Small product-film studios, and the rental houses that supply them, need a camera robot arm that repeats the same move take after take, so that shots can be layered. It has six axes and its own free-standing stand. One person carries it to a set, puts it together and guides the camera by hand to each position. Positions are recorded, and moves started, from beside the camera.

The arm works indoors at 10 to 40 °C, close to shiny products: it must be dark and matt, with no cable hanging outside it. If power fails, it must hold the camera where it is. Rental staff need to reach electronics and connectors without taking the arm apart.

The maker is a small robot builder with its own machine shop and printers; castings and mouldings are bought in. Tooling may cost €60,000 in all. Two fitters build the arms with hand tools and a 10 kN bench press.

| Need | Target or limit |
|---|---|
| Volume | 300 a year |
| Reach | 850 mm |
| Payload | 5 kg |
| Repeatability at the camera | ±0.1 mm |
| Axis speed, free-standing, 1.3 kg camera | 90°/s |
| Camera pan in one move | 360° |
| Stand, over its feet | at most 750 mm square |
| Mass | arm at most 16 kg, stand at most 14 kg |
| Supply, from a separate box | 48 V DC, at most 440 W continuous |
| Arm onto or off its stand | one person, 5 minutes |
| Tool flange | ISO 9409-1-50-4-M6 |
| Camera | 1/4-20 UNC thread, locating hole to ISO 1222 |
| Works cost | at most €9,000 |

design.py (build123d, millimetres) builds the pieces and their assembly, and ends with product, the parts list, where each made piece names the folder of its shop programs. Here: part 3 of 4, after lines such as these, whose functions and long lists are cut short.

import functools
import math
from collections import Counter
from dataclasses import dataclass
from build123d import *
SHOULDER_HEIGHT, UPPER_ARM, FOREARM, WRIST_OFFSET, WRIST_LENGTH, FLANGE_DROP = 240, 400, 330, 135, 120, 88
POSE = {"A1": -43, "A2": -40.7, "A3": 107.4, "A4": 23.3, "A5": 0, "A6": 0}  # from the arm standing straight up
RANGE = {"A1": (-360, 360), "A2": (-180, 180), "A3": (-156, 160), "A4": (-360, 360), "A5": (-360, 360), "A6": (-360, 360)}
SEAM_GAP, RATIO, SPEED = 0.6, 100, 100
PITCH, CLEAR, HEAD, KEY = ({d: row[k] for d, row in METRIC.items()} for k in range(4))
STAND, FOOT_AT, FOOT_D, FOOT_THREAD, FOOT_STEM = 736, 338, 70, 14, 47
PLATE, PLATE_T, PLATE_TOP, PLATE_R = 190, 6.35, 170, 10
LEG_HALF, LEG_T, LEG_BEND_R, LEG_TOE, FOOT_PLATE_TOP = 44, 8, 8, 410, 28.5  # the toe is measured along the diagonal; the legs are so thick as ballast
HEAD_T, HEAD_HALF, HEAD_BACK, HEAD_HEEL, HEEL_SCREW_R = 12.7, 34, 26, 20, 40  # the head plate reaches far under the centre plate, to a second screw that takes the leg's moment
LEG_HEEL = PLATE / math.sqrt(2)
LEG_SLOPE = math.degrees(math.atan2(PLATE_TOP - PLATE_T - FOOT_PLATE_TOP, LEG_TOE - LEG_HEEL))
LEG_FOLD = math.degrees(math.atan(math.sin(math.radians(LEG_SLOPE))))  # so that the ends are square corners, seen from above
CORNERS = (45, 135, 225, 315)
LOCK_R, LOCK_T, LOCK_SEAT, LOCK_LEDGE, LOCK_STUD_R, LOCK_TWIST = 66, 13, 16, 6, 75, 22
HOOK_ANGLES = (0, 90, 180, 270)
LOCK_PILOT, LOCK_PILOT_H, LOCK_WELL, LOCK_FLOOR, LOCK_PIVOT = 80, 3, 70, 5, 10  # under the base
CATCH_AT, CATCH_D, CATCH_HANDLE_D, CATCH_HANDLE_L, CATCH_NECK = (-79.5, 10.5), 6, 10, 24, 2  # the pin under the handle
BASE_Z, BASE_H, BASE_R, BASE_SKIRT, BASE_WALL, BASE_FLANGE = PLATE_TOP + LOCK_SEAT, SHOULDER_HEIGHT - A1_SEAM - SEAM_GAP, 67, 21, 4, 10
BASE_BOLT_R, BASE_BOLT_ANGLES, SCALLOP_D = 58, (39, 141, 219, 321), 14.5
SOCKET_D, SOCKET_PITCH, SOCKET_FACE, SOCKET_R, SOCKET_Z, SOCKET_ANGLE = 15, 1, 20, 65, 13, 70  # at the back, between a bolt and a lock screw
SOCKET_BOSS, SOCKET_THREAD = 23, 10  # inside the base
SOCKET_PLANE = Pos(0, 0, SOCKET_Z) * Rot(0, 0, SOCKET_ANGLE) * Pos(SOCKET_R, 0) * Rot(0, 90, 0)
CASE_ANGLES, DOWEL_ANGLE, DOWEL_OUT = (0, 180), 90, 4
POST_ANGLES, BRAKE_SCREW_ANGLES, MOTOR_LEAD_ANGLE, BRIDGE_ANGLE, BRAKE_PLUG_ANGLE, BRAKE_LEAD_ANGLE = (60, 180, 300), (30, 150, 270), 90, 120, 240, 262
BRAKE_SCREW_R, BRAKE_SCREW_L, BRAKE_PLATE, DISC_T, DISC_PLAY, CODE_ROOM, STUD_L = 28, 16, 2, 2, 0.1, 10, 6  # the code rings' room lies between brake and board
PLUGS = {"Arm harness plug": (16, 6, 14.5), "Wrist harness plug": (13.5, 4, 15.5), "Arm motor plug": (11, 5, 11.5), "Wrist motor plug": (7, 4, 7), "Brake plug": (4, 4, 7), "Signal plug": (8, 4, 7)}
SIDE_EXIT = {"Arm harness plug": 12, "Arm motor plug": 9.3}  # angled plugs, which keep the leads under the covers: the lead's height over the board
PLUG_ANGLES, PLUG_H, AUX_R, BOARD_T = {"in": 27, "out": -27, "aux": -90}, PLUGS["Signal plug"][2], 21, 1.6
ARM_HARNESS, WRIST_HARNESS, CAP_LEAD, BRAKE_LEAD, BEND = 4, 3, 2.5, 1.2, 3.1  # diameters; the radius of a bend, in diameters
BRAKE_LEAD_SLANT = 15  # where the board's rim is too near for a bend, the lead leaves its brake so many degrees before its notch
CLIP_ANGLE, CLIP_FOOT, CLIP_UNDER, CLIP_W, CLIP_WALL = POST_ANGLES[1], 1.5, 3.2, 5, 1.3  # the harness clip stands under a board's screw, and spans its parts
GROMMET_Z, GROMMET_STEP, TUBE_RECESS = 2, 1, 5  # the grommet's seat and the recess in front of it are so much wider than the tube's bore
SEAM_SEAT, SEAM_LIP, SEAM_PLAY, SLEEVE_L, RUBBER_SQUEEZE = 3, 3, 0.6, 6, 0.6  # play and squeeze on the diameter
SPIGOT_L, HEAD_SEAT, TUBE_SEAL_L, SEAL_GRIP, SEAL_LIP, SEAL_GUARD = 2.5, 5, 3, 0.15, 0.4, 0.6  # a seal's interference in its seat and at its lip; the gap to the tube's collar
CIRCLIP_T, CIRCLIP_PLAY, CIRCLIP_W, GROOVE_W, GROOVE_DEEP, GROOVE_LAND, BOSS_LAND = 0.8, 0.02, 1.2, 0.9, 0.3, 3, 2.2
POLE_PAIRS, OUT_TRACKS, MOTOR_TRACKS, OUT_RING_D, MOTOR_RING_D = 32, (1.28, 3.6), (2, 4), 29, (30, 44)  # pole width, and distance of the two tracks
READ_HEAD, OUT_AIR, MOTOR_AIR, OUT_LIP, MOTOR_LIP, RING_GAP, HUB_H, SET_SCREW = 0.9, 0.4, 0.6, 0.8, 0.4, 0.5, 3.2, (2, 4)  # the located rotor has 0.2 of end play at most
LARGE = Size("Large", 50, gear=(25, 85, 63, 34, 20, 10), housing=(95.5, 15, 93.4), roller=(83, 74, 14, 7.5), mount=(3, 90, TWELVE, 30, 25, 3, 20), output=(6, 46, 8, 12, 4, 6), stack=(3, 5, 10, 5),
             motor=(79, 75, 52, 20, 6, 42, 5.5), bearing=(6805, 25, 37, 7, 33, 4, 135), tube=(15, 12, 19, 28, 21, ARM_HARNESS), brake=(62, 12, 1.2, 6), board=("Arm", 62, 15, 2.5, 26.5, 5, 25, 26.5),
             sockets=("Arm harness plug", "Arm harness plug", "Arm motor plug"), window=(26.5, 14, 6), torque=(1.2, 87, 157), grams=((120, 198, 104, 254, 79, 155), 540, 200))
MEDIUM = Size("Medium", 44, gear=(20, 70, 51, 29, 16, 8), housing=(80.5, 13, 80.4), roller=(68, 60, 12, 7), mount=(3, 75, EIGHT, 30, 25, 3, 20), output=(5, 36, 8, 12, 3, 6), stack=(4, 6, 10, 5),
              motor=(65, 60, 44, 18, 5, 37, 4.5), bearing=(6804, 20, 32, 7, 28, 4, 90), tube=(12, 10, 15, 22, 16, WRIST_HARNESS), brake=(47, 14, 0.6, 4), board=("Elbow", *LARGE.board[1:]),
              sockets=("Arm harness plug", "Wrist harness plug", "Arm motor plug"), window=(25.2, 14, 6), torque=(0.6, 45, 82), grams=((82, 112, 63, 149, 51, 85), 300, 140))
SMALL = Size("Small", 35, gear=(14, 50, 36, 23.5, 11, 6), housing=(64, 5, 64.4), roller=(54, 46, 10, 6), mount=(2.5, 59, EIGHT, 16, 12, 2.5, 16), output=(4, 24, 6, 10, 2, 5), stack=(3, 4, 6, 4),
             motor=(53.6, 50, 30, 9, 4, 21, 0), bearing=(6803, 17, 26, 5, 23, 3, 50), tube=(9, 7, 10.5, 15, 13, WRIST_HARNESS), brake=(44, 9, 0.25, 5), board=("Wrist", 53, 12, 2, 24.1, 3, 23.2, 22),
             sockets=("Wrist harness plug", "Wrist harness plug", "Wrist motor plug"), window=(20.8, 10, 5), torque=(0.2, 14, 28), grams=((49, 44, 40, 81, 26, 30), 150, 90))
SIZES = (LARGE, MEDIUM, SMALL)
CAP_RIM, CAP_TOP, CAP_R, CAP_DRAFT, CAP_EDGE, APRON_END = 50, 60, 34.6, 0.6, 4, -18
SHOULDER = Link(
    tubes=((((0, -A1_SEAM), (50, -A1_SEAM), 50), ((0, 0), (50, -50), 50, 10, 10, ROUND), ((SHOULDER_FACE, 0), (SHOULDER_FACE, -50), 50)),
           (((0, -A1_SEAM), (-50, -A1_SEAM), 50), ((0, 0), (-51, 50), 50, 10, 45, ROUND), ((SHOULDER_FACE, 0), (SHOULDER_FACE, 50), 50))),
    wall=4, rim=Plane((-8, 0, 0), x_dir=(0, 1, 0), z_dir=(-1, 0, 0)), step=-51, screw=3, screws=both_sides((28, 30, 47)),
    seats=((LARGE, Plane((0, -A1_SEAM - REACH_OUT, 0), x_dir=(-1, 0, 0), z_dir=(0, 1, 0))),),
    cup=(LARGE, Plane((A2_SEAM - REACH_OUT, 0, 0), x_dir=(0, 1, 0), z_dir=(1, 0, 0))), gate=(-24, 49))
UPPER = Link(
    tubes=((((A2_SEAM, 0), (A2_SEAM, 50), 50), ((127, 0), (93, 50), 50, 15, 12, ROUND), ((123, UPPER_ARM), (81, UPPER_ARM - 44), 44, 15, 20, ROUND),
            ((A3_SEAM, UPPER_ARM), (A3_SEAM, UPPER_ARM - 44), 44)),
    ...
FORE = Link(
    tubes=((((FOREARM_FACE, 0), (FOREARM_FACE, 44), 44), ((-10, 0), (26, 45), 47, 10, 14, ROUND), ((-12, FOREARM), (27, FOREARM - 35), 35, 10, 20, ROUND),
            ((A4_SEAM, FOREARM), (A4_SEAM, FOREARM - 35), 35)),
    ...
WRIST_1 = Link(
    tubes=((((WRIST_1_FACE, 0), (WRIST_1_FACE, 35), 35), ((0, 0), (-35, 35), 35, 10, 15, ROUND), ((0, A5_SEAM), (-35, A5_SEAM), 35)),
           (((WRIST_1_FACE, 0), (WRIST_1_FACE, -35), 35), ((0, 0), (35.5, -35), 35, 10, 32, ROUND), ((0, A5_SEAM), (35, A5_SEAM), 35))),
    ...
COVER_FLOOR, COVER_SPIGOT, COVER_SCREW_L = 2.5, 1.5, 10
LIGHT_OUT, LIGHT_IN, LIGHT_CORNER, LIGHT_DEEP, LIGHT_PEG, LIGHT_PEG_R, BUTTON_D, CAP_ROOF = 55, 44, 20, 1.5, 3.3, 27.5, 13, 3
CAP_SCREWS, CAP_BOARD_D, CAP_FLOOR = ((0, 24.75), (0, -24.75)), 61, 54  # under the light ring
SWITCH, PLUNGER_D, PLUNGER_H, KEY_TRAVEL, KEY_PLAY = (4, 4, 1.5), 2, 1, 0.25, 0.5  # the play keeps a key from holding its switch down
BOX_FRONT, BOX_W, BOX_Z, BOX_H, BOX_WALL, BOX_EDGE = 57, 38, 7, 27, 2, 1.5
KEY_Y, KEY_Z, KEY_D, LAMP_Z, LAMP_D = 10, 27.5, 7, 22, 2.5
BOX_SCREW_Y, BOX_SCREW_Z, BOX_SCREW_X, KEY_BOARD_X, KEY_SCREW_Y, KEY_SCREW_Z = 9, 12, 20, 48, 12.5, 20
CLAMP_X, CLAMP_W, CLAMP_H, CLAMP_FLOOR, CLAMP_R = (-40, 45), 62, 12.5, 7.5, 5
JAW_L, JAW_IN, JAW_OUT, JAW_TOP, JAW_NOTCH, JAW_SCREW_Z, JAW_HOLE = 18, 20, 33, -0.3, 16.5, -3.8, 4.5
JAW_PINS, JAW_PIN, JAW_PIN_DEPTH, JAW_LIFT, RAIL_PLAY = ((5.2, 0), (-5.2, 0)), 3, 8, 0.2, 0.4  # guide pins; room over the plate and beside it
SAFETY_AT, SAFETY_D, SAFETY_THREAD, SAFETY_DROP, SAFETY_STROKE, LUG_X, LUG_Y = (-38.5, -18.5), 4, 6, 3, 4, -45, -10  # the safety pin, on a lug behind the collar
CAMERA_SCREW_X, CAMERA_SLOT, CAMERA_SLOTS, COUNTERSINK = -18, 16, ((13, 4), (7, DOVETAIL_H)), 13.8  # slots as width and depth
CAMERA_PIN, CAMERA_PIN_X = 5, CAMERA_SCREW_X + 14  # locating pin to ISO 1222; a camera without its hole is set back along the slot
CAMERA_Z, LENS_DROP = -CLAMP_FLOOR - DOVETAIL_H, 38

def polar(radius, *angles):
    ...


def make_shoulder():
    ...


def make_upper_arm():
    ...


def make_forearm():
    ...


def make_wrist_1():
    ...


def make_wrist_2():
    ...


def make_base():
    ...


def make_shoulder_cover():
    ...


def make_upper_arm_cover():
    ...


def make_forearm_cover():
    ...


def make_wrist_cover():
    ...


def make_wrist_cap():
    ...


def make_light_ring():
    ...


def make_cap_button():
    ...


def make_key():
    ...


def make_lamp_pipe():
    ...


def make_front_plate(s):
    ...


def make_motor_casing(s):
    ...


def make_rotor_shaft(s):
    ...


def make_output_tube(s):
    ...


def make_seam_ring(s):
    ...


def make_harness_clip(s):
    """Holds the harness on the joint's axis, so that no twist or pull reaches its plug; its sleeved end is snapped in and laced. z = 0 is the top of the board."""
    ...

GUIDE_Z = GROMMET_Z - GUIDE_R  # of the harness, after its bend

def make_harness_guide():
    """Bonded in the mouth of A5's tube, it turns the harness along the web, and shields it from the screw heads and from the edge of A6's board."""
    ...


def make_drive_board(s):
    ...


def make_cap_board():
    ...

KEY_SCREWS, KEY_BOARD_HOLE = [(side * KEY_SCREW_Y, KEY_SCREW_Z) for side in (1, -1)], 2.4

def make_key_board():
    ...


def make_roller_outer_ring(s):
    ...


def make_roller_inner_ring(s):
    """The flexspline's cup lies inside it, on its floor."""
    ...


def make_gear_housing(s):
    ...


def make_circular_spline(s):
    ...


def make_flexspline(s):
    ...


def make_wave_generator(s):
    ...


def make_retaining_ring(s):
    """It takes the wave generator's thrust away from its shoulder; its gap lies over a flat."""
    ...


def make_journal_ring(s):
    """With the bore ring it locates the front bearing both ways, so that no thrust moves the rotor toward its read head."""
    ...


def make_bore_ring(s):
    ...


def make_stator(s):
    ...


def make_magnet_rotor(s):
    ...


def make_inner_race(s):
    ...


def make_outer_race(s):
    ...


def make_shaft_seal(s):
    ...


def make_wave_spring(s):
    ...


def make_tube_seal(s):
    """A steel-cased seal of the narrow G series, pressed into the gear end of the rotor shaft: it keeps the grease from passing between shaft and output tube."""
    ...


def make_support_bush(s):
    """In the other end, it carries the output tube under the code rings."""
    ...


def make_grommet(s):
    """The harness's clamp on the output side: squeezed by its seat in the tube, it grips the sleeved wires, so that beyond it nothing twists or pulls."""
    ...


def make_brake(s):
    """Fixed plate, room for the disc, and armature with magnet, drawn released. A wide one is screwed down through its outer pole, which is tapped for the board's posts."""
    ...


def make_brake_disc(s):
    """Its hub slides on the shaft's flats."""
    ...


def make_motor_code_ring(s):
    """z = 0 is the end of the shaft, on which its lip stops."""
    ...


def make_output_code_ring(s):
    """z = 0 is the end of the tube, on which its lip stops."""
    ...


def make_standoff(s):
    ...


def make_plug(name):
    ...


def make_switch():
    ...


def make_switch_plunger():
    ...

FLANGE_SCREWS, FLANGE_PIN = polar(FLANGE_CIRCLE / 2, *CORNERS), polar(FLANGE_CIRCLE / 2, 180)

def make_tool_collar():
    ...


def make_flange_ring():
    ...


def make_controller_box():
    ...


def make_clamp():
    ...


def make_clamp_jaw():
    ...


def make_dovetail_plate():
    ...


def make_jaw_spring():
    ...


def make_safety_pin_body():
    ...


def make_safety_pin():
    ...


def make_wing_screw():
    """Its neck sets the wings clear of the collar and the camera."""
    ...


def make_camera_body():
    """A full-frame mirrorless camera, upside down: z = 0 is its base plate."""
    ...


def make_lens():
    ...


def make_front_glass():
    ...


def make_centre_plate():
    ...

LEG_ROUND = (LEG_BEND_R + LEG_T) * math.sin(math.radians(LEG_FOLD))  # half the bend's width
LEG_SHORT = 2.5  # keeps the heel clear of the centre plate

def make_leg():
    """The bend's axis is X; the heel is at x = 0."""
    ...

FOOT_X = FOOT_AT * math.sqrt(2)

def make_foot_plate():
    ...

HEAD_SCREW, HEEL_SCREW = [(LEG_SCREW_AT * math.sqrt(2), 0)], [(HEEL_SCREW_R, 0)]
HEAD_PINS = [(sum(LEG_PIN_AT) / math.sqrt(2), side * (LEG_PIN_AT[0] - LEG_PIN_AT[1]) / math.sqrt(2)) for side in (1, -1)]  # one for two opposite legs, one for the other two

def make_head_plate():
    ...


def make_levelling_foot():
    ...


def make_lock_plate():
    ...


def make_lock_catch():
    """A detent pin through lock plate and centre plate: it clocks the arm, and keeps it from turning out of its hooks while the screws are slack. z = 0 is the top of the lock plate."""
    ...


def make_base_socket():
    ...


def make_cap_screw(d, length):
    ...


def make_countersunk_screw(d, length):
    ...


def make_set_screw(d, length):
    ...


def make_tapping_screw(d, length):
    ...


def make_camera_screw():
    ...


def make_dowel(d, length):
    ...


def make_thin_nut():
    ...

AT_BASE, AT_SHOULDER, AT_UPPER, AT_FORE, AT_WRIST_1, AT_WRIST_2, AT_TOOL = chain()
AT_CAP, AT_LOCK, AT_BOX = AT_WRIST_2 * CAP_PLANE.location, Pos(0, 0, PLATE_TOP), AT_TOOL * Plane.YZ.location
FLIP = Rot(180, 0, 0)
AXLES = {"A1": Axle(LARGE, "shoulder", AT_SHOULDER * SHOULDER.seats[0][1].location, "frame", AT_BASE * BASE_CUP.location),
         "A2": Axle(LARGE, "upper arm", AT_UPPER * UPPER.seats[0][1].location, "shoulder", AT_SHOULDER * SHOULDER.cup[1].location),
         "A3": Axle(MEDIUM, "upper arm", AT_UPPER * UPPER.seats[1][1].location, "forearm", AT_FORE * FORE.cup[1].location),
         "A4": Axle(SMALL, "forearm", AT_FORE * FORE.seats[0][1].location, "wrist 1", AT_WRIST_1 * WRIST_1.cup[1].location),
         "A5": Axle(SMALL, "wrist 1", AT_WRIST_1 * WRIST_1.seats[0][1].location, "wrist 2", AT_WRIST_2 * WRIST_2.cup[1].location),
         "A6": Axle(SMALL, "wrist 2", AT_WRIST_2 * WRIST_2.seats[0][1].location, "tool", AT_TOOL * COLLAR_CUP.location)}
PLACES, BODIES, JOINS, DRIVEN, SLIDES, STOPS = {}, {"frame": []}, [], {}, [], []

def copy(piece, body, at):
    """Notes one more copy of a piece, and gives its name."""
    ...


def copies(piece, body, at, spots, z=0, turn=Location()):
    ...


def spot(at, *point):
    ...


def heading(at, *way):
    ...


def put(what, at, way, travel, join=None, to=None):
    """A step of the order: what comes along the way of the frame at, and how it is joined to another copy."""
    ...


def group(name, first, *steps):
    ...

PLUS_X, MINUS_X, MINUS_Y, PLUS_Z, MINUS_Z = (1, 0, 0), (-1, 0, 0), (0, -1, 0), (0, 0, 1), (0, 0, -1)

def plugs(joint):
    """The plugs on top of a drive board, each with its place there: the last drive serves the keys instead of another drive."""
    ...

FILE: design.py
def build_cartridge(joint):
    """The steps on the bench."""
    axle, rotor = AXLES[joint], f"{joint} rotor"
    s, at, out = axle.size, axle.at, axle.output_at
    fixed = lambda piece, z=0: copy(f"{s.name} {piece}", axle.case, at * Pos(0, 0, z))
    spinning = lambda piece, z=0: copy(f"{s.name} {piece}", rotor, at * Pos(0, 0, z))
    driven = lambda piece, z=0: copy(f"{s.name} {piece}", axle.output, out * Pos(0, 0, z))
    shaft, casing, plate, stator, magnets = spinning("rotor shaft"), fixed("motor casing"), fixed("front plate"), fixed("stator"), spinning("magnet rotor")
    front, back = ([spinning("inner race", z), fixed("outer race", z)] for z in (s.front, s.back))
    inner, cup, cam, tube = driven("roller inner ring"), driven("flexspline"), spinning("wave generator"), driven("output tube")
    brake = [fixed("brake", s.rear), spinning("brake disc", s.rear)]
    JOINS.extend([[front[0], shaft, "press"], [back[0], shaft, "press"], [front[1], plate, "press"], [plate, casing, "press"], [tube, inner, "press"]])
    set_screw = lambda body, d, z: put(copy("Set screw M{}x{}".format(*SET_SCREW), body, at * Pos(d / 2 + SET_SCREW[1], 0, z - HUB_H / 2) * Rot(0, 90, 0)), at, PLUS_X, 20)
    DRIVEN[joint] = {"motor": [stator, magnets], "gear": [cam, cup]}
    board_at, posts = at * Pos(0, 0, s.board_z), polar(s.post_r, *POST_ANGLES)
    board, above = copy(s.board_name, axle.case, board_at), [copy(name, axle.case, at * place) for name, place in plugs(joint).values()]
    brake_screws = [put(copies(f"Screw M{s.post}x{BRAKE_SCREW_L}", axle.case, at, polar(*s.brake_holes), s.post_z), at, PLUS_Z, 20)] if s.wide_brake else []
    return [
        group(f"{joint} front", plate, put(front, at, PLUS_Z, 15), put(fixed("bore ring"), at, PLUS_Z, 10, "snap", plate)),  # the bearing is pressed in by its outer ring
        group(rotor, shaft, put(spinning("tube seal", s.shaft_start), at, MINUS_Z, 10, "press", shaft), put(spinning("support bush", s.shaft_end), at, PLUS_Z, 10, "press", shaft),
              put(magnets, at, MINUS_Z if s.overhang else PLUS_Z, 50, "glue", shaft), put(back, at, PLUS_Z, 35),
              put(f"@{joint} front", at, MINUS_Z, 35),  # pressed on by a sleeve on the inner ring, through the seal's bore
              put(spinning("journal ring"), at, MINUS_Z, 35, "snap", shaft), put(fixed("shaft seal", s.front - s.seal_w - CIRCLIP_T - 0.4), at, MINUS_Z, 25, "press", plate),
              put(cam, at, MINUS_Z, 20, "press", shaft), put(spinning("retaining ring"), at, MINUS_Z, 10, "snap", shaft)),
        group(f"{joint} tube", tube, put(driven("grommet", GROMMET_Z), at, MINUS_Z, 20, "press", tube)),
        # Dowel and tube are pressed while the gear's cup is still open: a hollow anvil reaches through it to the flexspline's solid boss, which lies on the inner ring's floor,
        # and the housing hangs free, so that neither rollers nor diaphragm take the force. For the dowel, a draw bolt through the empty bore holds the ring down on the anvil.
        group(f"{joint} gear", [inner, cup, fixed("roller outer ring"), fixed("gear housing"), fixed("circular spline")],
              put(copy(f"Dowel {s.out_dowel}x10", axle.output, out * Pos(s.out_circle / 2, 0, -5)), at, MINUS_Z, 12, "press", inner),
              put(f"@{joint} tube", at, MINUS_Z, 120)),
        group(f"{joint} drive", board, put(above, at, PLUS_Z, 10, "solder", board)),
        group(f"{joint} cartridge", casing,
              put(copy(f"Dowel {s.dowel}x{s.dowel_l}", axle.case, at * Pos(*polar(s.circle / 2, DOWEL_ANGLE)[0], s.seat + DOWEL_OUT - s.dowel_l)), at, MINUS_Z, 25, "press", casing),
              put(stator, at, MINUS_Z, 45, "glue", casing),
              put(fixed("wave spring", s.back + s.bearing_w), at, MINUS_Z, 50),
              put(f"@{rotor}", at, MINUS_Z, 70),  # the plate is tapped home on its pilot; the rear bearing slides in its seat, against the wave spring
              put(f"@{joint} gear", at, MINUS_Z, 120),  # the greased tube slides through the rotor's seal and bush, and leads the cup onto the wave generator
              put(copies(f"Screw M{s.screw}x{s.short_l}", axle.case, at, polar(s.circle / 2, *CASE_ANGLES), s.gear_l - s.gear_flange, FLIP), at, MINUS_Z, 60),
              put(brake, at, PLUS_Z, 25), *brake_screws,
              put(copies(f"{s.family} standoff", axle.case, at, posts, s.post_z), at, PLUS_Z, 30),
              put(spinning("motor code ring", s.shaft_end), at, PLUS_Z, 15), set_screw(rotor, s.end_d, s.shaft_end),
              put(copy(f"{s.name} output code ring", axle.output, at * Pos(0, 0, s.tube_end)), at, PLUS_Z, 15), set_screw(axle.output, s.tube_d, s.tube_end),
              put(f"@{joint} drive", at, PLUS_Z, 20),
              put(fixed("harness clip", s.board_top), at, PLUS_Z, 20),
              put([copy(f"Screw M{s.post}x6", axle.case, board_at * Pos(x, y, BOARD_T + CLIP_FOOT * (angle == CLIP_ANGLE))) for angle, (x, y) in zip(POST_ANGLES, posts)], at, PLUS_Z, 25))]


def fit_cartridge(joint):
    """Into the mouth of its link."""
    axle = AXLES[joint]
    s, at = axle.size, axle.at
    return [put(f"@{joint} cartridge", at, MINUS_Z, 110),
            put(copies(f"Screw M{s.screw}x{s.screw_l}", axle.case, at, polar(s.circle / 2, *s.mount_angles), s.gear_l - s.gear_flange, FLIP), at, MINUS_Z, 70)]


def seam_ring(joint, seat):
    """The step that bonds a joint's seam ring into the piece on its output."""
    axle = AXLES[joint]
    return put(copy(f"{axle.size.name} seam ring", axle.output, axle.output_at), axle.output_at, PLUS_Z, 10, "glue", seat)


def fit_output(joint):
    """The next link over the joint's output, screwed on from inside."""
    axle = AXLES[joint]
    s, at = axle.size, axle.output_at
    return [put(f"@{joint} cup", at, MINUS_Z, 30),
            put(copies(f"Screw M{s.out_screw}x{s.out_l}", axle.output, at, polar(s.out_circle / 2, *s.out_angles), -s.web, FLIP), at, MINUS_Z, 130 if axle.output == "frame" else 70)]


def fit_cover(piece, body, link, at):
    rim = at * link.rim.location
    return [put(copy(piece, body, rim), rim, PLUS_Z, 60),
            put(copies(f"Screw M{link.screw}x{COVER_SCREW_L}", body, rim, [screw[:2] for screw in link.screws], COVER_FLOOR), rim, PLUS_Z, 50)]


def push_button(name, on, board, at, housing, key):
    """A tactile switch on its board, and the key that lies on its plunger."""
    switch, plunger = copy("Switch", on, at), copy("Switch plunger", name, at)
    JOINS.append([switch, board, "solder"])
    SLIDES.append({"name": name, "type": "slide", "on": on, "moves": name, "at": spot(at, 0, 0, 0), "axis": heading(at, *MINUS_Z), "range": [-KEY_PLAY, KEY_TRAVEL], "holds_by": [plunger, switch]})
    STOPS.extend([{"joint": name, "at": -KEY_PLAY, "between": [key, housing]}, {"joint": name, "at": KEY_TRAVEL, "between": [plunger, switch]}])
    return put([switch, plunger], at, PLUS_Z, 5)


def build_stand():
    under, welded, fitted = PLATE_TOP - PLATE_T, [], []
    plate = copy("Centre plate", "frame", Pos(0, 0, under))
    for k, angle in enumerate(CORNERS):
        at, name = Rot(0, 0, angle), f"leg {k + 1}"
        ridge = at * Pos(LEG_HEEL, 0, under) * Rot(0, LEG_SLOPE, 0)
        leg = copy("Leg", "frame", ridge * Pos(LEG_SHORT - LEG_ROUND * math.cos(math.radians(LEG_SLOPE)), 0, -(LEG_BEND_R + LEG_T) / math.cos(math.radians(LEG_FOLD))))
        head, sole = copy("Head plate", "frame", at * Pos(0, 0, under - HEAD_T)), FOOT_PLATE_TOP - PLATE_T
        foot = copy("Levelling foot", "frame", at * Pos(FOOT_X, 0, 0))
        welded += [group(f"foot {k + 1}", foot, put(copy("Lock nut", "frame", at * Pos(FOOT_X, 0, sole - 7)), at, PLUS_Z, 40)),
                   group(name, leg, put(head, at, MINUS_X, 60, "weld", leg), put(copy("Foot plate", "frame", at * Pos(0, 0, sole)), at, PLUS_X, 60, "weld", leg),  # MIG fillets
                         put(copy("Dowel 8x14", "frame", at * Pos(*HEAD_PINS[1 - k % 2], PLATE_TOP - 14.3)), at, PLUS_Z, 20, "press", head),
                         put(f"@foot {k + 1}", at, MINUS_Z, 35))]
        fitted += [put(f"@{name}", at, MINUS_Z, 20), put(copies("Screw M8x16", "frame", at, HEAD_SCREW, PLATE_TOP), at, PLUS_Z, 25),
                   put(copies("Countersunk screw M6x16", "frame", at, HEEL_SCREW, PLATE_TOP - 0.18), at, PLUS_Z, 25)]
    return [*welded, {"put": [plate]}, put(copy(f"Dowel {LOCK_PIVOT}x12", "frame", Pos(0, 0, under)), AT_LOCK, PLUS_Z, 15, "press", plate), *fitted]


AT_SOCKET = AT_BASE * SOCKET_PLANE
CAP_PLUG, KEY_PLUG = (-10, -12), (0, 14)


def build_arm():
    base, shoulder, upper = copy("Base", "frame", AT_BASE), copy("Shoulder", "shoulder", AT_SHOULDER), copy("Upper arm", "upper arm", AT_UPPER)
    fore, wrist_1, wrist_2 = copy("Forearm", "forearm", AT_FORE), copy("Wrist 1", "wrist 1", AT_WRIST_1), copy("Wrist 2", "wrist 2", AT_WRIST_2)
    collar, rim, cap = copy("Tool collar", "tool", AT_TOOL), copy("Flange ring", "tool", AT_TOOL), copy("Wrist cap", "wrist 2", AT_CAP)
    box, key_board, cap_board = copy("Controller box", "tool", AT_TOOL), copy("Key board", "tool", AT_BOX * Pos(0, 0, KEY_BOARD_X)), copy("Cap board", "wrist 2", AT_CAP * Pos(0, 0, CAP_RIM))
    spots, wall = {"mark key": (-KEY_Y, KEY_Z), "play key": (KEY_Y, KEY_Z)}, BOX_FRONT - BOX_WALL
    keys, button = {name: copy("Key", name, AT_BOX * Pos(x, y, wall)) for name, (x, y) in spots.items()}, copy("Cap button", "cap button", AT_CAP * Pos(0, 0, CAP_TOP - CAP_ROOF))
    return [
        *[step for joint in AXLES for step in build_cartridge(joint)],
        group("keys", key_board, *[push_button(name, "tool", key_board, AT_BOX * Pos(x, y, KEY_BOARD_X + BOARD_T), box, keys[name]) for name, (x, y) in spots.items()],
              put(copies("Signal plug", "tool", AT_BOX, [KEY_PLUG], KEY_BOARD_X, FLIP * Rot(0, 0, 90)), AT_BOX, MINUS_Z, 10, "solder", key_board)),
        group("controller", box, put(list(keys.values()), AT_BOX, MINUS_Z, 35), put(copies("Lamp pipe", "tool", AT_BOX, [(0, LAMP_Z)], wall), AT_BOX, MINUS_Z, 35, "glue", box),
              put("@keys", AT_BOX, MINUS_Z, 30), put(copies("Tapping screw 2.2x6.5", "tool", AT_BOX, KEY_SCREWS, KEY_BOARD_X, FLIP), AT_BOX, MINUS_Z, 30)),
        *[group(f"{joint} cup", link, seam_ring(joint, link)) for joint, link in zip(AXLES, (base, shoulder, fore, wrist_1, wrist_2))],
        group("A6 cup", collar, put(rim, AT_TOOL, PLUS_Z, 10, "press", collar), seam_ring("A6", rim), put("@controller", AT_TOOL, PLUS_X, 20),
              put(copies("Tapping screw 2.9x22", "tool", AT_BOX, [(side * BOX_SCREW_Y, BOX_SCREW_Z) for side in (1, -1)], BOX_SCREW_X, FLIP), AT_BOX, MINUS_Z, 80)),
        group("lamps", cap_board, push_button("cap button", "wrist 2", cap_board, AT_CAP * Pos(0, 0, CAP_RIM + BOARD_T), cap, button),
              put(copies("Signal plug", "wrist 2", AT_CAP, [CAP_PLUG], CAP_RIM, FLIP), AT_CAP, MINUS_Z, 10, "solder", cap_board)),
        group("arm", upper, *fit_cartridge("A2"), *fit_cartridge("A3"),
              *fit_output("A2"), *fit_cartridge("A1"),
              *fit_output("A1"), put(copy("Base socket", "frame", AT_SOCKET), AT_SOCKET, PLUS_Z, 15),
              *fit_output("A3"), *fit_cartridge("A4"),
              *fit_output("A4"), *fit_cartridge("A5"),
              *fit_output("A5"), put(copy("Harness guide", "wrist 2", AXLES["A5"].output_at), AXLES["A5"].output_at, MINUS_Z, 70, "glue", "Small output tube-2"), *fit_cartridge("A6"),
              *fit_output("A6"),
              *fit_cover("Shoulder cover", "shoulder", SHOULDER, AT_SHOULDER), *fit_cover("Upper arm cover", "upper arm", UPPER, AT_UPPER),
              *fit_cover("Forearm cover", "forearm", FORE, AT_FORE), *fit_cover("Wrist cover", "wrist 1", WRIST_1, AT_WRIST_1),
              put("@lamps", AT_CAP, PLUS_Z, 15), put(button, AT_CAP, PLUS_Z, 10), put(cap, AT_CAP, PLUS_Z, 90),
              put(copies("Screw M2x10", "wrist 2", AT_CAP, CAP_SCREWS, CAP_FLOOR), AT_CAP, PLUS_Z, 20),
              put(copy("Light ring", "wrist 2", AT_CAP * Pos(0, 0, CAP_TOP - LIGHT_DEEP)), AT_CAP, PLUS_Z, 10, "glue", cap),  # on double-sided tape, peeled off to reach the cap's screws
              put(copy("Lock plate", "frame", AT_LOCK), AT_LOCK, MINUS_Z, 10),
              *[{"put": copies("Screw M8x25", "frame", AT_BASE, polar(BASE_BOLT_R, angle), BASE_FLANGE), "path": [[0, 0, 90], [*(round(v, 1) for v in polar(40, angle)[0]), 0]]}
                for angle in BASE_BOLT_ANGLES])]

def mount_arm():
    """The arm is set on its pivot, pinned and screwed down, and the camera is slid into its clamp."""
    camera_at, safety_at = AT_TOOL * Pos(0, 0, CAMERA_Z), AT_TOOL * Pos(*SAFETY_AT)
    lens_at = camera_at * Pos(5, 0, -LENS_DROP) * Rot(0, 90, 0)
    clamp, camera, lens = copy("Clamp", "tool", AT_TOOL), copy("Camera body", "tool", camera_at), copy("Lens", "tool", lens_at)
    plate, jaw = copy("Dovetail plate", "tool", AT_TOOL * Pos(0, 0, -CLAMP_FLOOR)), copy("Clamp jaw", "tool", AT_TOOL)
    housing, pin = copy("Safety pin body", "tool", safety_at), copy("Safety pin", "safety pin", safety_at)
    JOINS.append([jaw, plate, "clamp"])
    SLIDES.append({"name": "safety pin", "type": "slide", "on": "tool", "moves": "safety pin", "at": spot(safety_at, 0, 0, 0), "axis": heading(safety_at, *PLUS_Z), "range": [0, SAFETY_STROKE],
                   "holds_by": [pin, housing]})
    on_jaw_pins = lambda piece, y: copies(piece, "tool", AT_TOOL * Pos(0, y, JAW_SCREW_Z) * Rot(90, 0, 0), JAW_PINS)
    return [
        put("@arm", AT_LOCK, PLUS_Z, 30),
        put(copy("Lock catch", "frame", AT_LOCK * Pos(*CATCH_AT, LOCK_T)), AT_LOCK, PLUS_Z, 35, "snap", "Centre plate-1"),
        # Tightened to 6 Nm, the four screws press with 20 kN and hold 225 Nm about A1 by friction. Slackened by a turn, with the catch out, they let the arm twist off.
        *[{"put": copies("Screw M6x12", "frame", AT_LOCK, polar(LOCK_STUD_R, angle), LOCK_LEDGE), "path": [[0, 0, 45], [*(round(v, 1) for v in polar(80, angle)[0]), 0]]} for angle in HOOK_ANGLES],
        group("clamp", clamp, put(copies("Dowel 6x12", "tool", AT_TOOL, FLANGE_PIN, -6), AT_TOOL, PLUS_Z, 15, "press", clamp),
              put(on_jaw_pins("Dowel 3x20", JAW_PIN_DEPTH - JAW_NOTCH), AT_TOOL, MINUS_Y, 25, "press", clamp), put([housing, pin], AT_TOOL, PLUS_Z, 15)),
        put("@clamp", AT_TOOL, MINUS_Z, 25),
        put(copies("Countersunk screw M6x16", "tool", AT_TOOL, FLANGE_SCREWS, 0.18 - CLAMP_FLOOR, FLIP), AT_TOOL, MINUS_Z, 25),
        group("plate", plate, put(copies(f"Dowel {CAMERA_PIN}x12", "tool", AT_TOOL, [(CAMERA_PIN_X, 0)], -CLAMP_FLOOR - 12.2), AT_TOOL, MINUS_Z, 15, "press", plate)),
        group("camera", camera, put([lens, copy("Front glass", "tool", lens_at * Pos(0, 0, 87))], lens_at, PLUS_Z, 20), put("@plate", AT_TOOL, PLUS_Z, 10),
              put(copy("Camera screw", "tool", AT_TOOL * Pos(CAMERA_SCREW_X, 0, -CLAMP_FLOOR - 4)), AT_TOOL, PLUS_Z, 15)),
        {**put("@camera", AT_TOOL, PLUS_X, 110), "aside": {pin: heading(safety_at, 0, 0, SAFETY_STROKE)}},
        put(on_jaw_pins("Jaw spring", -JAW_NOTCH), AT_TOOL, MINUS_Y, 25),
        put(jaw, AT_TOOL, MINUS_Y, 20),
        put(copy("Clamp screw", "tool", AT_TOOL * Pos(0, -JAW_OUT, JAW_SCREW_Z) * Rot(90, 0, 0)), AT_TOOL, MINUS_Y, 30)]


# The screws and set screws of the cartridges, and the screws of their outputs, the base and the clamp are set with thread locker.
# The joint between each gear housing and its front plate is the wall of the grease room, and leaves no land for an O-ring: pilot and face take a bead of anaerobic flange sealant,
# inside the screw holes, before the two closing screws draw them together
ORDER = [*build_arm(), *build_stand(), *mount_arm()]


def placed(piece, shape):
    return [at * shape for at in PLACES[piece]]


# ================================================================ Cables
# A harness is clamped on both sides of its joint: in the clip on the board, and in the grommet in the output tube. Its thin-wall wires are sleeved there, and between them lie loose
# No plug passes a tube: at one end the crimped contacts are threaded through singly, and then clicked into their housing.
def cable(d, finish, *corners):
    """From corners of body, frame and point: straight runs with round bends between them."""
    points, through = [Vector(*spot(at, *point)) for _, at, point in corners], []
    ways = [(b - a).normalized() for a, b in zip(points, points[1:])]
    for k, (body, _, _) in enumerate(corners):
        before, after = ways[max(k - 1, 0)], ways[min(k, len(ways) - 1)]
        reach = BEND * d * math.tan(math.radians(before.get_angle(after)) / 2)
        for point, way in ((points[k] - before * reach, before), (points[k] + after * reach, after)):
            if not through or (point - Vector(*through[-1][1])).length > 2:
                through.append([body, [round(v, 2) for v in point], [round(v, 4) for v in way]])
    return {"d": d, "finish": finish, "through": through}


def from_plug(joint, use, d, toward=(0, 0)):
    """Out of a plug on a drive board: up to where the cable bends or, from an angled plug, out of its side toward a point of the board."""
    axle, (name, place) = AXLES[joint], plugs(joint)[use]
    here, (_, width, high) = place.position, PLUGS[name]
    if name in SIDE_EXIT:
        points = [here + (Vector(*toward, here.Z) - here).normalized() * (width / 2) + Vector(0, 0, SIDE_EXIT[name])]
    else:
        points = [here + Vector(0, 0, high), Vector(here.X, here.Y, max(here.Z + high, axle.size.board_top + axle.size.clip_h * (use == "aux")) + BEND * d)]
    return [(axle.case, axle.at, tuple(point)) for point in points]


def through_tube(joint, use, d):
    """From a plug over into the clip and the output tube, in which the cable twists, to the grommet at the tube's far end."""
    axle, start = AXLES[joint], from_plug(joint, use, d)
    return [*start, (axle.case, axle.at, (0, 0, start[-1][2][2])), (axle.output, axle.output_at, (0, 0, GROMMET_Z + SLEEVE_L))]


def outward(joint, use, d, radius):
    """Out of an angled plug, away from the axis as far as that radius."""
    axle, (aim,) = AXLES[joint], polar(radius, PLUG_ANGLES[use])
    start = from_plug(joint, use, d, aim)
    return [*start, (axle.case, axle.at, (*aim, start[0][2][2]))]


def harness():
    arm, wrist, rim = ARM_HARNESS, WRIST_HARNESS, AT_UPPER * UPPER.rim.location
    loop = lambda joint, use, d, at: (at.inverse() * AXLES[joint].at * Pos(*from_plug(joint, use, d)[-1][2])).position
    a4, a5, a6 = loop("A4", "in", wrist, AT_FORE), loop("A5", "in", wrist, AT_WRIST_1), loop("A6", "in", wrist, AXLES["A5"].output_at)
    on = lambda body, at, *points: [(body, at, point) for point in points]
    aux, past_heads = from_plug("A6", "aux", CAP_LEAD), WRIST_1.cup[1].origin.X + SMALL.web + SMALL.out_screw + wrist
    return [
        cable(arm, "black rubber", *through_tube("A1", "in", arm), *on("frame", AT_BASE, (0, 0, SOCKET_Z)), *on("frame", AT_SOCKET, (0, 0, -SOCKET_THREAD))),
        cable(arm, "black rubber", *through_tube("A2", "in", arm), *on("shoulder", AT_SHOULDER, (30, 0, 0), (12, 2, -13)), *from_plug("A1", "out", arm, (0, -13))[::-1]),
        cable(arm, "black rubber", *outward("A2", "out", arm, 42),
              *on("upper arm", rim, (UPPER_ARM / 4, 0, 4), (UPPER_ARM * 3 / 4, 0, 4)), *outward("A3", "in", arm, 42)[::-1]),
        cable(wrist, "black rubber", *through_tube("A3", "out", wrist), *on("forearm", AT_FORE, (a4.X, 0, 0)), *from_plug("A4", "in", wrist)[::-1]),
        cable(wrist, "black rubber", *through_tube("A4", "out", wrist), *on("wrist 1", AT_WRIST_1, (past_heads, 0, 0), (past_heads, a5.Y, 0)), *from_plug("A5", "in", wrist)[::-1]),
        cable(wrist, "black rubber", *through_tube("A5", "out", wrist), *on("wrist 2", AXLES["A5"].output_at, (0, 0, GUIDE_Z), (a6.X, 0, GUIDE_Z)), *from_plug("A6", "in", wrist)[::-1]),
        cable(wrist, "grey rubber", *through_tube("A6", "aux", wrist),
              *on("tool", AT_TOOL, (0, 0, BOX_SCREW_Z), (28, 0, BOX_SCREW_Z), (37, 0, KEY_PLUG[1]), (KEY_BOARD_X - PLUG_H, 0, KEY_PLUG[1]))),
        cable(CAP_LEAD, "grey rubber", aux[0], *on("wrist 2", AXLES["A6"].at, (*aux[0][2][:2], SMALL.board_top + PLUG_H + 4.2)),
              *on("wrist 2", AT_CAP, (*CAP_PLUG, CAP_RIM - PLUG_H - 4.2), (*CAP_PLUG, CAP_RIM - PLUG_H)))]


def motor_leads(joint):
    """The three phases, whose plug goes through the casing's window with the stator, and the brake's pair: up through the board's notches, and over into their sockets."""
    axle = AXLES[joint]
    s, on = axle.size, lambda xy, *heights: [(axle.case, axle.at, (*xy, z)) for z in heights]
    (notch,), (window,), (rim,) = polar(s.post_r, MOTOR_LEAD_ANGLE), polar(min(s.post_r, s.window_r + 1.3), MOTOR_LEAD_ANGLE), polar(s.brake_lead_r, BRAKE_LEAD_ANGLE)
    motor, brake = from_plug(joint, "motor", s.lead_d, notch), from_plug(joint, "brake", BRAKE_LEAD)
    past_ring = [*on(window, s.rear + 1), *on(notch, s.rear + 7)] if window != notch else []
    outlet = BRAKE_LEAD_ANGLE - BRAKE_LEAD_SLANT * (s.brake_lead_r - s.brake_d / 2 < BEND * BRAKE_LEAD)
    coil = on(rim, s.post_z) if s.wide_brake else [*on(*polar(s.brake_d / 2, outlet), s.rear + 5), *on(rim, s.rear + 5)]
    return [cable(s.lead_d, "red rubber", *on(window, s.stack_end + s.winding), *past_ring, *on(notch, motor[-1][2][2]), *motor[::-1]),
            cable(BRAKE_LEAD, "blue rubber", *coil, *on(rim, brake[-1][2][2]), *brake[::-1])]


# ================================================================ The list of pieces
BLACK, PLASTIC = "#232325 paint", "#232325 plastic"


def made(piece, material, finish):
    return {piece: {"folder": piece.lower().replace(" ", "_"), "material": material, "finish": finish}}


def bought(piece, name, finish, material, grams, **more):
    return {piece: {"bought": name, "finish": finish, "material": material, "grams": grams, **more}}


def tapped(d, spots, start, end, male=False, pitch=None):
    return [{"male": male, "d": d, "pitch": pitch or PITCH[d], "from": [x, y, start], "to": [x, y, end]} for x, y in spots]


def hub_thread(bore, outside):
    return [{"male": False, "d": SET_SCREW[0], "pitch": PITCH[SET_SCREW[0]], "from": [outside / 2, 0, -HUB_H / 2], "to": [bore / 2, 0, -HUB_H / 2]}]


def cartridge_pieces(s):
    gear = f"strain wave reducer: high-torque cup set size {s.gear_size}, {RATIO}:1, built to order into a housing {s.flange_d} x {s.gear_l:g} with crossed-roller output bearing"
    motor = f"frameless servo motor {s.stator_d} x {s.stack_l}, 48 V, {s.torque[0]} Nm rated, {s.torque[2] / 70:.1f} Nm peak, 2000 rpm"
    brake = f"spring-applied holding brake {s.brake_d} x {s.brake_l}, {s.brake_nm} Nm, 48 V {s.brake_watts} W"
    n, ((housing_g, spline_g, outer_g, inner_g, cup_g, cam_g), motor_g, brake_g) = s.name, s.grams
    pieces = [made(f"{n} front plate", "aluminium 6061-T6", "aluminium"), made(f"{n} motor casing", "aluminium 6061-T6", "aluminium"), made(f"{n} rotor shaft", "steel C45", "blackened steel"),
              made(f"{n} output tube", "aluminium 6061-T6", "#5a5b58 anodised aluminium"), made(f"{n} seam ring", "aluminium 6061-T6", "#1a1a1b anodised aluminium"), made(f"{n} harness clip", "ABS", "white plastic"),
              bought(f"{n} gear housing", gear, "aluminium", "aluminium", housing_g),
              bought(f"{n} circular spline", gear, "steel", "steel", spline_g), bought(f"{n} roller outer ring", gear, "steel", "steel", outer_g),
              bought(f"{n} roller inner ring", gear, "steel", "steel", inner_g, threads=tapped(s.out_screw, polar(s.out_circle / 2, *s.out_angles), 0, s.output_t)),
              bought(f"{n} flexspline", gear, "steel", "steel", cup_g), bought(f"{n} wave generator", gear, "steel", "steel", cam_g),
              bought(f"{n} stator", motor, "copper", "steel", round(0.8 * motor_g)), bought(f"{n} magnet rotor", motor, "nickel", "steel", round(0.2 * motor_g)),
              bought(f"{n} brake", brake, "zinc steel", "steel", round(0.85 * brake_g), threads=tapped(s.post, polar(s.post_r, *POST_ANGLES) * s.wide_brake, s.brake_l, s.brake_l - STUD_L - 1)),
              bought(f"{n} brake disc", brake, "brown plastic", "steel", round(0.15 * brake_g)),
              {f"{n} {race} race": {"bought": f"BEARING {s.number}"} for race in ("inner", "outer")},
              bought(f"{n} shaft seal", f"radial lip seal {s.journal} x {s.seal_d} x {s.seal_w}", "black rubber", "rubber NBR", 2),
              bought(f"{n} tube seal", f"radial lip seal G {s.tube_d} x {s.tube_seal_d} x {TUBE_SEAL_L}", "black rubber", "rubber NBR", round(0.08 * s.tube_d, 1)),
              bought(f"{n} support bush", f"dry-running PTFE compound bush {s.tube_d} x {s.sleeve_d} x {SLEEVE_L}", "grey plastic", "PTFE", round(0.03 * s.tube_d, 2)),
              bought(f"{n} retaining ring", f"plain snap ring for a shaft of {s.end_d}", "steel", "spring steel", round(0.03 * s.end_d, 2), flexible=True),
              bought(f"{n} journal ring", f"plain snap ring for a shaft of {s.journal}", "steel", "spring steel", round(0.03 * s.journal, 2), flexible=True),
              bought(f"{n} bore ring", f"plain snap ring for a bore of {s.bearing_d}", "steel", "spring steel", round(0.03 * s.bearing_d, 2), flexible=True),
              bought(f"{n} grommet", f"split strain-relief grommet {s.grommet_d} x {SLEEVE_L}, gripping a cable of {s.cable_d}", "black rubber", "rubber NBR", round(0.006 * s.grommet_d ** 2, 1)),
              bought(f"{n} wave spring", f"bearing preload wave spring {s.bearing_d}, free height 2.4, {s.preload} N as fitted", "steel", "spring steel", 1),
              bought(f"{n} motor code ring", f"nonius encoder ring {MOTOR_RING_D[1]}, {POLE_PAIRS} and {POLE_PAIRS - 1} pole pairs, on a set-screw hub {s.end_d}", "dark grey plastic", "aluminium", 20,
                     threads=hub_thread(s.end_d, MOTOR_RING_D[1])),
              bought(f"{n} output code ring", f"nonius encoder ring {OUT_RING_D}, {POLE_PAIRS} and {POLE_PAIRS - 1} pole pairs, on a set-screw hub {s.tube_d}", "dark grey plastic", "aluminium", 5,
                     threads=hub_thread(s.tube_d, OUT_RING_D))]
    return {name: entry for piece in pieces for name, entry in piece.items()}


def all_pieces():
    camera, plunger = "full-frame mirrorless camera with 35 mm lens", f"sprung index plunger M{SAFETY_THREAD}, pin {SAFETY_D}, stroke {SAFETY_STROKE}, 3 to 10 N"
    standard = {"Screw": "ISO4762", "Countersunk screw": "ISO10642", "Set screw": "ISO4026", "Tapping screw": "TAPPING", "Dowel": "ISO2338"}
    pieces = [
        made("Centre plate", "structural steel S355", BLACK), *[made(name, "mild steel S235", BLACK) for name in ("Leg", "Foot plate", "Head plate")],
        *[made(name, "aluminium A356", BLACK) for name in ("Base", "Shoulder", "Upper arm", "Forearm", "Wrist 1", "Wrist 2")],
        *[made(name, "ABS", PLASTIC) for name in ("Shoulder cover", "Upper arm cover", "Forearm cover", "Wrist cover", "Wrist cap", "Controller box")],
        *[made(name, "aluminium 6061-T6", "#1a1a1b anodised aluminium") for name in ("Lock plate", "Clamp", "Clamp jaw", "Dovetail plate")],
        made("Tool collar", "aluminium 6061-T6", "#1a1a1b anodised aluminium"), made("Flange ring", "aluminium 6061-T6", "#1a1a1b anodised aluminium"),
        *[made(name, "resin", "#2e2b2d plastic") for name in ("Light ring", "Cap button", "Lamp pipe")], made("Key", "resin", PLASTIC),  # the first three in smoked resin
        *[made(name, "FR4", "green") for name in ("Arm drive board", "Elbow drive board", "Wrist drive board", "Cap board", "Key board")], made("Harness guide", "resin", "white plastic"),
        *[cartridge_pieces(s) for s in SIZES],
        *[bought(f"{s.family} standoff", f"hexagon standoff M{s.post} x {s.post_l:g}, {s.post_af} across flats, male and female", "brass", "brass", round(0.007 * s.post_af ** 2 * s.post_l, 1),
                 threads=tapped(s.post, [(0, 0)], 0, -STUD_L, male=True) + tapped(s.post, [(0, 0)], s.post_l, s.post_l - STUD_L)) for s in SIZES],
        *[bought(name, f"keyed board socket with {kind}", "ivory plastic", "PA6", round(0.002 * math.prod(PLUGS[name]), 1)) for name, kind in (
            ("Arm harness plug", "angled crimp plug, 2 x 15 A and 3 x 2 A"), ("Wrist harness plug", "latching crimp plug, pitch 2.5, 5 x 6.5 A"), ("Arm motor plug", "angled plug, 3 x 15 A"),
            ("Wrist motor plug", "plug, 3 x 3 A"), ("Brake plug", "plug, 2 x 1 A"), ("Signal plug", "crimp plug, 6 x 1 A"))],
        *[bought(name, "tactile switch 4 x 4 x 1.5, 3.5 N, 50 mA", "steel", "PA6", grams) for name, grams in (("Switch", 0.06), ("Switch plunger", 0.01))],
        bought("Base socket", f"screened push-pull panel socket M{SOCKET_D} x {SOCKET_PITCH}, 48 V, 2 x 15 A and 3 x 2 A", BLACK, "brass", 16,
               threads=tapped(SOCKET_D, [(0, 0)], 0, -SOCKET_THREAD, male=True, pitch=SOCKET_PITCH)),
        bought("Lock catch", f"detent pin {CATCH_D} x 20 with two sprung balls and a cross handle", BLACK, "stainless steel 304", 12),
        bought("Safety pin body", plunger, "blackened steel", "steel", 3, threads=tapped(SAFETY_THREAD, [(0, 0)], 0, 0.5 - CLAMP_FLOOR, male=True)), bought("Safety pin", plunger, BLACK, "steel", 3),
        bought("Jaw spring", f"compression spring 0.3 x {JAW_PIN + 0.8}, 5.5 coils, free length 7.5", "steel", "stainless steel 304", 0.04),
        bought("Levelling foot", f"levelling foot {FOOT_D}, M{FOOT_THREAD}, with rubber sole", BLACK, "steel", 210, threads=tapped(FOOT_THREAD, [(0, 0)], 13, FOOT_STEM, male=True)),
        {"Lock nut": {"bought": f"ISO4035 M{FOOT_THREAD}", "finish": "blackened steel"}},
        bought("Clamp screw", "wing screw M4 x 25 with a long neck", BLACK, "steel", 14, threads=tapped(4, [(0, 0)], 0, -25, male=True)),
        bought("Camera screw", "slotted camera screw 1/4-20 UNC x 8", "steel", "stainless steel 304", 4, prop=True, threads=tapped(6.35, [(0, 0)], 0, -8, male=True, pitch=1.27)),
        bought("Camera body", camera, "#333335 plastic", "aluminium", 660, prop=True, threads=tapped(6.35, [(CAMERA_SCREW_X, 0)], 0, -7, pitch=1.27)),
        bought("Lens", camera, "#161617 plastic", "aluminium", 640, prop=True), bought("Front glass", camera, "#3c4a3a plastic", "glass", 50, prop=True),
        {name: {"bought": f"{standard[kind]} {size}", "finish": "blackened steel"} for name in PLACES for kind, _, size in [name.rpartition(" ")] if kind in standard}]
    return {name: entry for piece in pieces for name, entry in piece.items()}


def joints_of(joint, parent, child, sense):
    """The axis, and its motor's rotor. sense says whether the axis points into the cartridge or out of it."""
    axle, (low, high) = AXLES[joint], RANGE[joint]
    at, axis = spot(axle.at, 0, 0, 0), heading(axle.at, 0, 0, sense)
    return [{"name": joint, "type": "hinge", "on": parent, "moves": child, "at": at, "axis": axis, "range": [round(low - POSE[joint], 1), round(high - POSE[joint], 1)]},
            {"name": f"{joint} rotor", "type": "hinge", "on": axle.case, "moves": f"{joint} rotor", "at": at, "axis": axis}]


TREE = (("A1", "frame", "shoulder", 1), ("A2", "shoulder", "upper arm", 1), ("A3", "upper arm", "forearm", 1),
        ("A4", "forearm", "wrist 1", -1), ("A5", "wrist 1", "wrist 2", -1), ("A6", "wrist 2", "tool", 1))
ARM_GRAMS, STAND_GRAMS, TOOL_GRAMS = 14000, 13800, 1600

if __name__ == "__main__":
    assembly = Compound(children=[
        *placed("Centre plate", make_centre_plate()),  # Centre plate
        *placed("Leg", make_leg()),  # Leg
        *placed("Foot plate", make_foot_plate()),  # Foot plate
        *placed("Head plate", make_head_plate()),  # Head plate
        *placed("Levelling foot", make_levelling_foot()),  # Levelling foot
        *placed("Lock nut", make_thin_nut()),  # Lock nut
        *placed("Lock plate", make_lock_plate()),  # Lock plate
        *placed("Lock catch", make_lock_catch()),  # Lock catch
        *placed("Base", make_base()),  # Base
        *placed("Base socket", make_base_socket()),  # Base socket
        *placed("Shoulder", make_shoulder()),  # Shoulder
        *placed("Shoulder cover", make_shoulder_cover()),  # Shoulder cover
        *placed("Upper arm", make_upper_arm()),  # Upper arm
        *placed("Upper arm cover", make_upper_arm_cover()),  # Upper arm cover
        *placed("Forearm", make_forearm()),  # Forearm
        *placed("Forearm cover", make_forearm_cover()),  # Forearm cover
        *placed("Wrist 1", make_wrist_1()),  # Wrist 1
        *placed("Wrist cover", make_wrist_cover()),  # Wrist cover
        *placed("Wrist 2", make_wrist_2()),  # Wrist 2
        *placed("Wrist cap", make_wrist_cap()),  # Wrist cap
        *placed("Light ring", make_light_ring()),  # Light ring
        *placed("Cap button", make_cap_button()),  # Cap button
        *placed("Cap board", make_cap_board()),  # Cap board
        *placed("Tool collar", make_tool_collar()),  # Tool collar
        *placed("Flange ring", make_flange_ring()),  # Flange ring
        *placed("Controller box", make_controller_box()),  # Controller box
        *placed("Key", make_key()),  # Key
        *placed("Lamp pipe", make_lamp_pipe()),  # Lamp pipe
        *placed("Key board", make_key_board()),  # Key board
        *placed("Switch", make_switch()),  # Switch
        *placed("Switch plunger", make_switch_plunger()),  # Switch plunger
        *placed("Clamp", make_clamp()),  # Clamp
        *placed("Clamp jaw", make_clamp_jaw()),  # Clamp jaw
        *placed("Dovetail plate", make_dovetail_plate()),  # Dovetail plate
        *placed("Camera body", make_camera_body()),  # Camera body
        *placed("Lens", make_lens()),  # Lens
        *placed("Front glass", make_front_glass()),  # Front glass
        *placed("Clamp screw", make_wing_screw()),  # Clamp screw
        *placed("Jaw spring", make_jaw_spring()),  # Jaw spring
        *placed("Safety pin body", make_safety_pin_body()),  # Safety pin body
        *placed("Safety pin", make_safety_pin()),  # Safety pin
        *placed("Camera screw", make_camera_screw()),  # Camera screw
        *placed("Large front plate", make_front_plate(LARGE)),  # Large front plate
        *placed("Large motor casing", make_motor_casing(LARGE)),  # Large motor casing
        *placed("Large rotor shaft", make_rotor_shaft(LARGE)),  # Large rotor shaft
        *placed("Large output tube", make_output_tube(LARGE)),  # Large output tube
        *placed("Large seam ring", make_seam_ring(LARGE)),  # Large seam ring
        *placed("Large harness clip", make_harness_clip(LARGE)),  # Large harness clip
        *placed("Large tube seal", make_tube_seal(LARGE)),  # Large tube seal
        *placed("Large support bush", make_support_bush(LARGE)),  # Large support bush
        *placed("Large retaining ring", make_retaining_ring(LARGE)),  # Large retaining ring
        *placed("Large journal ring", make_journal_ring(LARGE)),  # Large journal ring
        *placed("Large bore ring", make_bore_ring(LARGE)),  # Large bore ring
        *placed("Large gear housing", make_gear_housing(LARGE)),  # Large gear housing
        *placed("Large grommet", make_grommet(LARGE)),  # Large grommet
        *placed("Large circular spline", make_circular_spline(LARGE)),  # Large circular spline
        *placed("Large roller outer ring", make_roller_outer_ring(LARGE)),  # Large roller outer ring
        *placed("Large roller inner ring", make_roller_inner_ring(LARGE)),  # Large roller inner ring
        *placed("Large flexspline", make_flexspline(LARGE)),  # Large flexspline
        *placed("Large wave generator", make_wave_generator(LARGE)),  # Large wave generator
        *placed("Large stator", make_stator(LARGE)),  # Large stator
        *placed("Large magnet rotor", make_magnet_rotor(LARGE)),  # Large magnet rotor
        *placed("Large inner race", make_inner_race(LARGE)),  # Large inner race
        *placed("Large outer race", make_outer_race(LARGE)),  # Large outer race

        *placed("Large shaft seal", make_shaft_seal(LARGE)),  # Large shaft seal
        *placed("Large wave spring", make_wave_spring(LARGE)),  # Large wave spring
        *placed("Large brake", make_brake(LARGE)),  # Large brake
        *placed("Large brake disc", make_brake_disc(LARGE)),  # Large brake disc
        *placed("Large motor code ring", make_motor_code_ring(LARGE)),  # Large motor code ring
        *placed("Large output code ring", make_output_code_ring(LARGE)),  # Large output code ring
        *placed("Medium front plate", make_front_plate(MEDIUM)),  # Medium front plate
        *placed("Medium motor casing", make_motor_casing(MEDIUM)),  # Medium motor casing
        *placed("Medium rotor shaft", make_rotor_shaft(MEDIUM)),  # Medium rotor shaft
        *placed("Medium output tube", make_output_tube(MEDIUM)),  # Medium output tube
        *placed("Medium seam ring", make_seam_ring(MEDIUM)),  # Medium seam ring
        *placed("Medium harness clip", make_harness_clip(MEDIUM)),  # Medium harness clip
        *placed("Medium tube seal", make_tube_seal(MEDIUM)),  # Medium tube seal
        *placed("Medium support bush", make_support_bush(MEDIUM)),  # Medium support bush
        *placed("Medium retaining ring", make_retaining_ring(MEDIUM)),  # Medium retaining ring
        *placed("Medium journal ring", make_journal_ring(MEDIUM)),  # Medium journal ring
        *placed("Medium bore ring", make_bore_ring(MEDIUM)),  # Medium bore ring
        *placed("Medium gear housing", make_gear_housing(MEDIUM)),  # Medium gear housing
        *placed("Medium grommet", make_grommet(MEDIUM)),  # Medium grommet
        *placed("Medium circular spline", make_circular_spline(MEDIUM)),  # Medium circular spline
        *placed("Medium roller outer ring", make_roller_outer_ring(MEDIUM)),  # Medium roller outer ring
        *placed("Medium roller inner ring", make_roller_inner_ring(MEDIUM)),  # Medium roller inner ring
        *placed("Medium flexspline", make_flexspline(MEDIUM)),  # Medium flexspline
        *placed("Medium wave generator", make_wave_generator(MEDIUM)),  # Medium wave generator
        *placed("Medium stator", make_stator(MEDIUM)),  # Medium stator
        *placed("Medium magnet rotor", make_magnet_rotor(MEDIUM)),  # Medium magnet rotor
        *placed("Medium inner race", make_inner_race(MEDIUM)),  # Medium inner race
        *placed("Medium outer race", make_outer_race(MEDIUM)),  # Medium outer race
        *placed("Medium shaft seal", make_shaft_seal(MEDIUM)),  # Medium shaft seal
        *placed("Medium wave spring", make_wave_spring(MEDIUM)),  # Medium wave spring
        *placed("Medium brake", make_brake(MEDIUM)),  # Medium brake
        *placed("Medium brake disc", make_brake_disc(MEDIUM)),  # Medium brake disc
        *placed("Medium motor code ring", make_motor_code_ring(MEDIUM)),  # Medium motor code ring
        *placed("Medium output code ring", make_output_code_ring(MEDIUM)),  # Medium output code ring
        *placed("Small front plate", make_front_plate(SMALL)),  # Small front plate
        *placed("Small motor casing", make_motor_casing(SMALL)),  # Small motor casing
        *placed("Small rotor shaft", make_rotor_shaft(SMALL)),  # Small rotor shaft
        *placed("Small output tube", make_output_tube(SMALL)),  # Small output tube
        *placed("Small seam ring", make_seam_ring(SMALL)),  # Small seam ring
        *placed("Small harness clip", make_harness_clip(SMALL)),  # Small harness clip
        *placed("Small tube seal", make_tube_seal(SMALL)),  # Small tube seal
        *placed("Small support bush", make_support_bush(SMALL)),  # Small support bush
        *placed("Small retaining ring", make_retaining_ring(SMALL)),  # Small retaining ring
        *placed("Small journal ring", make_journal_ring(SMALL)),  # Small journal ring
        *placed("Small bore ring", make_bore_ring(SMALL)),  # Small bore ring
        *placed("Small gear housing", make_gear_housing(SMALL)),  # Small gear housing
        *placed("Small grommet", make_grommet(SMALL)),  # Small grommet
        *placed("Small circular spline", make_circular_spline(SMALL)),  # Small circular spline
        *placed("Small roller outer ring", make_roller_outer_ring(SMALL)),  # Small roller outer ring
        *placed("Small roller inner ring", make_roller_inner_ring(SMALL)),  # Small roller inner ring
        *placed("Small flexspline", make_flexspline(SMALL)),  # Small flexspline
        *placed("Small wave generator", make_wave_generator(SMALL)),  # Small wave generator
        *placed("Small stator", make_stator(SMALL)),  # Small stator
        *placed("Small magnet rotor", make_magnet_rotor(SMALL)),  # Small magnet rotor
        *placed("Small inner race", make_inner_race(SMALL)),  # Small inner race
        *placed("Small outer race", make_outer_race(SMALL)),  # Small outer race
        *placed("Small shaft seal", make_shaft_seal(SMALL)),  # Small shaft seal
        *placed("Small wave spring", make_wave_spring(SMALL)),  # Small wave spring
        *placed("Small brake", make_brake(SMALL)),  # Small brake
        *placed("Small brake disc", make_brake_disc(SMALL)),  # Small brake disc
        *placed("Small motor code ring", make_motor_code_ring(SMALL)),  # Small motor code ring
        *placed("Small output code ring", make_output_code_ring(SMALL)),  # Small output code ring
        *placed("Arm drive board", make_drive_board(LARGE)),  # Arm drive board
        *placed("Arm standoff", make_standoff(LARGE)),  # Arm standoff
        *placed("Elbow drive board", make_drive_board(MEDIUM)),  # Elbow drive board
        *placed("Elbow standoff", make_standoff(MEDIUM)),  # Elbow standoff
        *placed("Harness guide", make_harness_guide()),  # Harness guide
        *placed("Wrist drive board", make_drive_board(SMALL)),  # Wrist drive board
        *placed("Wrist standoff", make_standoff(SMALL)),  # Wrist standoff
        *placed("Arm harness plug", make_plug("Arm harness plug")),  # Arm harness plug
        *placed("Wrist harness plug", make_plug("Wrist harness plug")),  # Wrist harness plug
        *placed("Arm motor plug", make_plug("Arm motor plug")),  # Arm motor plug
        *placed("Wrist motor plug", make_plug("Wrist motor plug")),  # Wrist motor plug
        *placed("Brake plug", make_plug("Brake plug")),  # Brake plug
        *placed("Signal plug", make_plug("Signal plug")),  # Signal plug
        *placed("Screw M2x6", make_cap_screw(2, 6)),  # Screw M2x6
        *placed("Screw M2x10", make_cap_screw(2, 10)),  # Screw M2x10
        *placed("Screw M2.5x6", make_cap_screw(2.5, 6)),  # Screw M2.5x6
        *placed("Screw M2.5x10", make_cap_screw(2.5, 10)),  # Screw M2.5x10
        *placed("Screw M2.5x12", make_cap_screw(2.5, 12)),  # Screw M2.5x12
        *placed("Screw M2.5x16", make_cap_screw(2.5, 16)),  # Screw M2.5x16
        *placed("Screw M3x10", make_cap_screw(3, 10)),  # Screw M3x10
        *placed("Screw M3x25", make_cap_screw(3, 25)),  # Screw M3x25
        *placed("Screw M3x30", make_cap_screw(3, 30)),  # Screw M3x30
        *placed("Screw M4x10", make_cap_screw(4, 10)),  # Screw M4x10
        *placed("Screw M5x12", make_cap_screw(5, 12)),  # Screw M5x12
        *placed("Screw M6x12", make_cap_screw(6, 12)),  # Screw M6x12
        *placed("Screw M8x16", make_cap_screw(8, 16)),  # Screw M8x16
        *placed("Screw M8x25", make_cap_screw(8, 25)),  # Screw M8x25
        *placed("Countersunk screw M6x16", make_countersunk_screw(6, 16)),  # Countersunk screw M6x16
        *placed("Set screw M2x4", make_set_screw(*SET_SCREW)),  # Set screw M2x4
        *placed("Tapping screw 2.2x6.5", make_tapping_screw(2.2, 6.5)),  # Tapping screw 2.2x6.5
        *placed("Tapping screw 2.9x22", make_tapping_screw(2.9, 22)),  # Tapping screw 2.9x22
        *placed("Dowel 2x10", make_dowel(2, 10)),  # Dowel 2x10
        *placed("Dowel 2.5x16", make_dowel(2.5, 16)),  # Dowel 2.5x16
        *placed("Dowel 3x10", make_dowel(3, 10)),  # Dowel 3x10
        *placed("Dowel 3x20", make_dowel(3, 20)),  # Dowel 3x20
        *placed("Dowel 4x10", make_dowel(4, 10)),  # Dowel 4x10
        *placed("Dowel 5x12", make_dowel(5, 12)),  # Dowel 5x12
        *placed("Dowel 6x12", make_dowel(6, 12)),  # Dowel 6x12
        *placed("Dowel 8x14", make_dowel(8, 14)),  # Dowel 8x14
        *placed("Dowel 10x12", make_dowel(10, 12)),  # Dowel 10x12
    ])
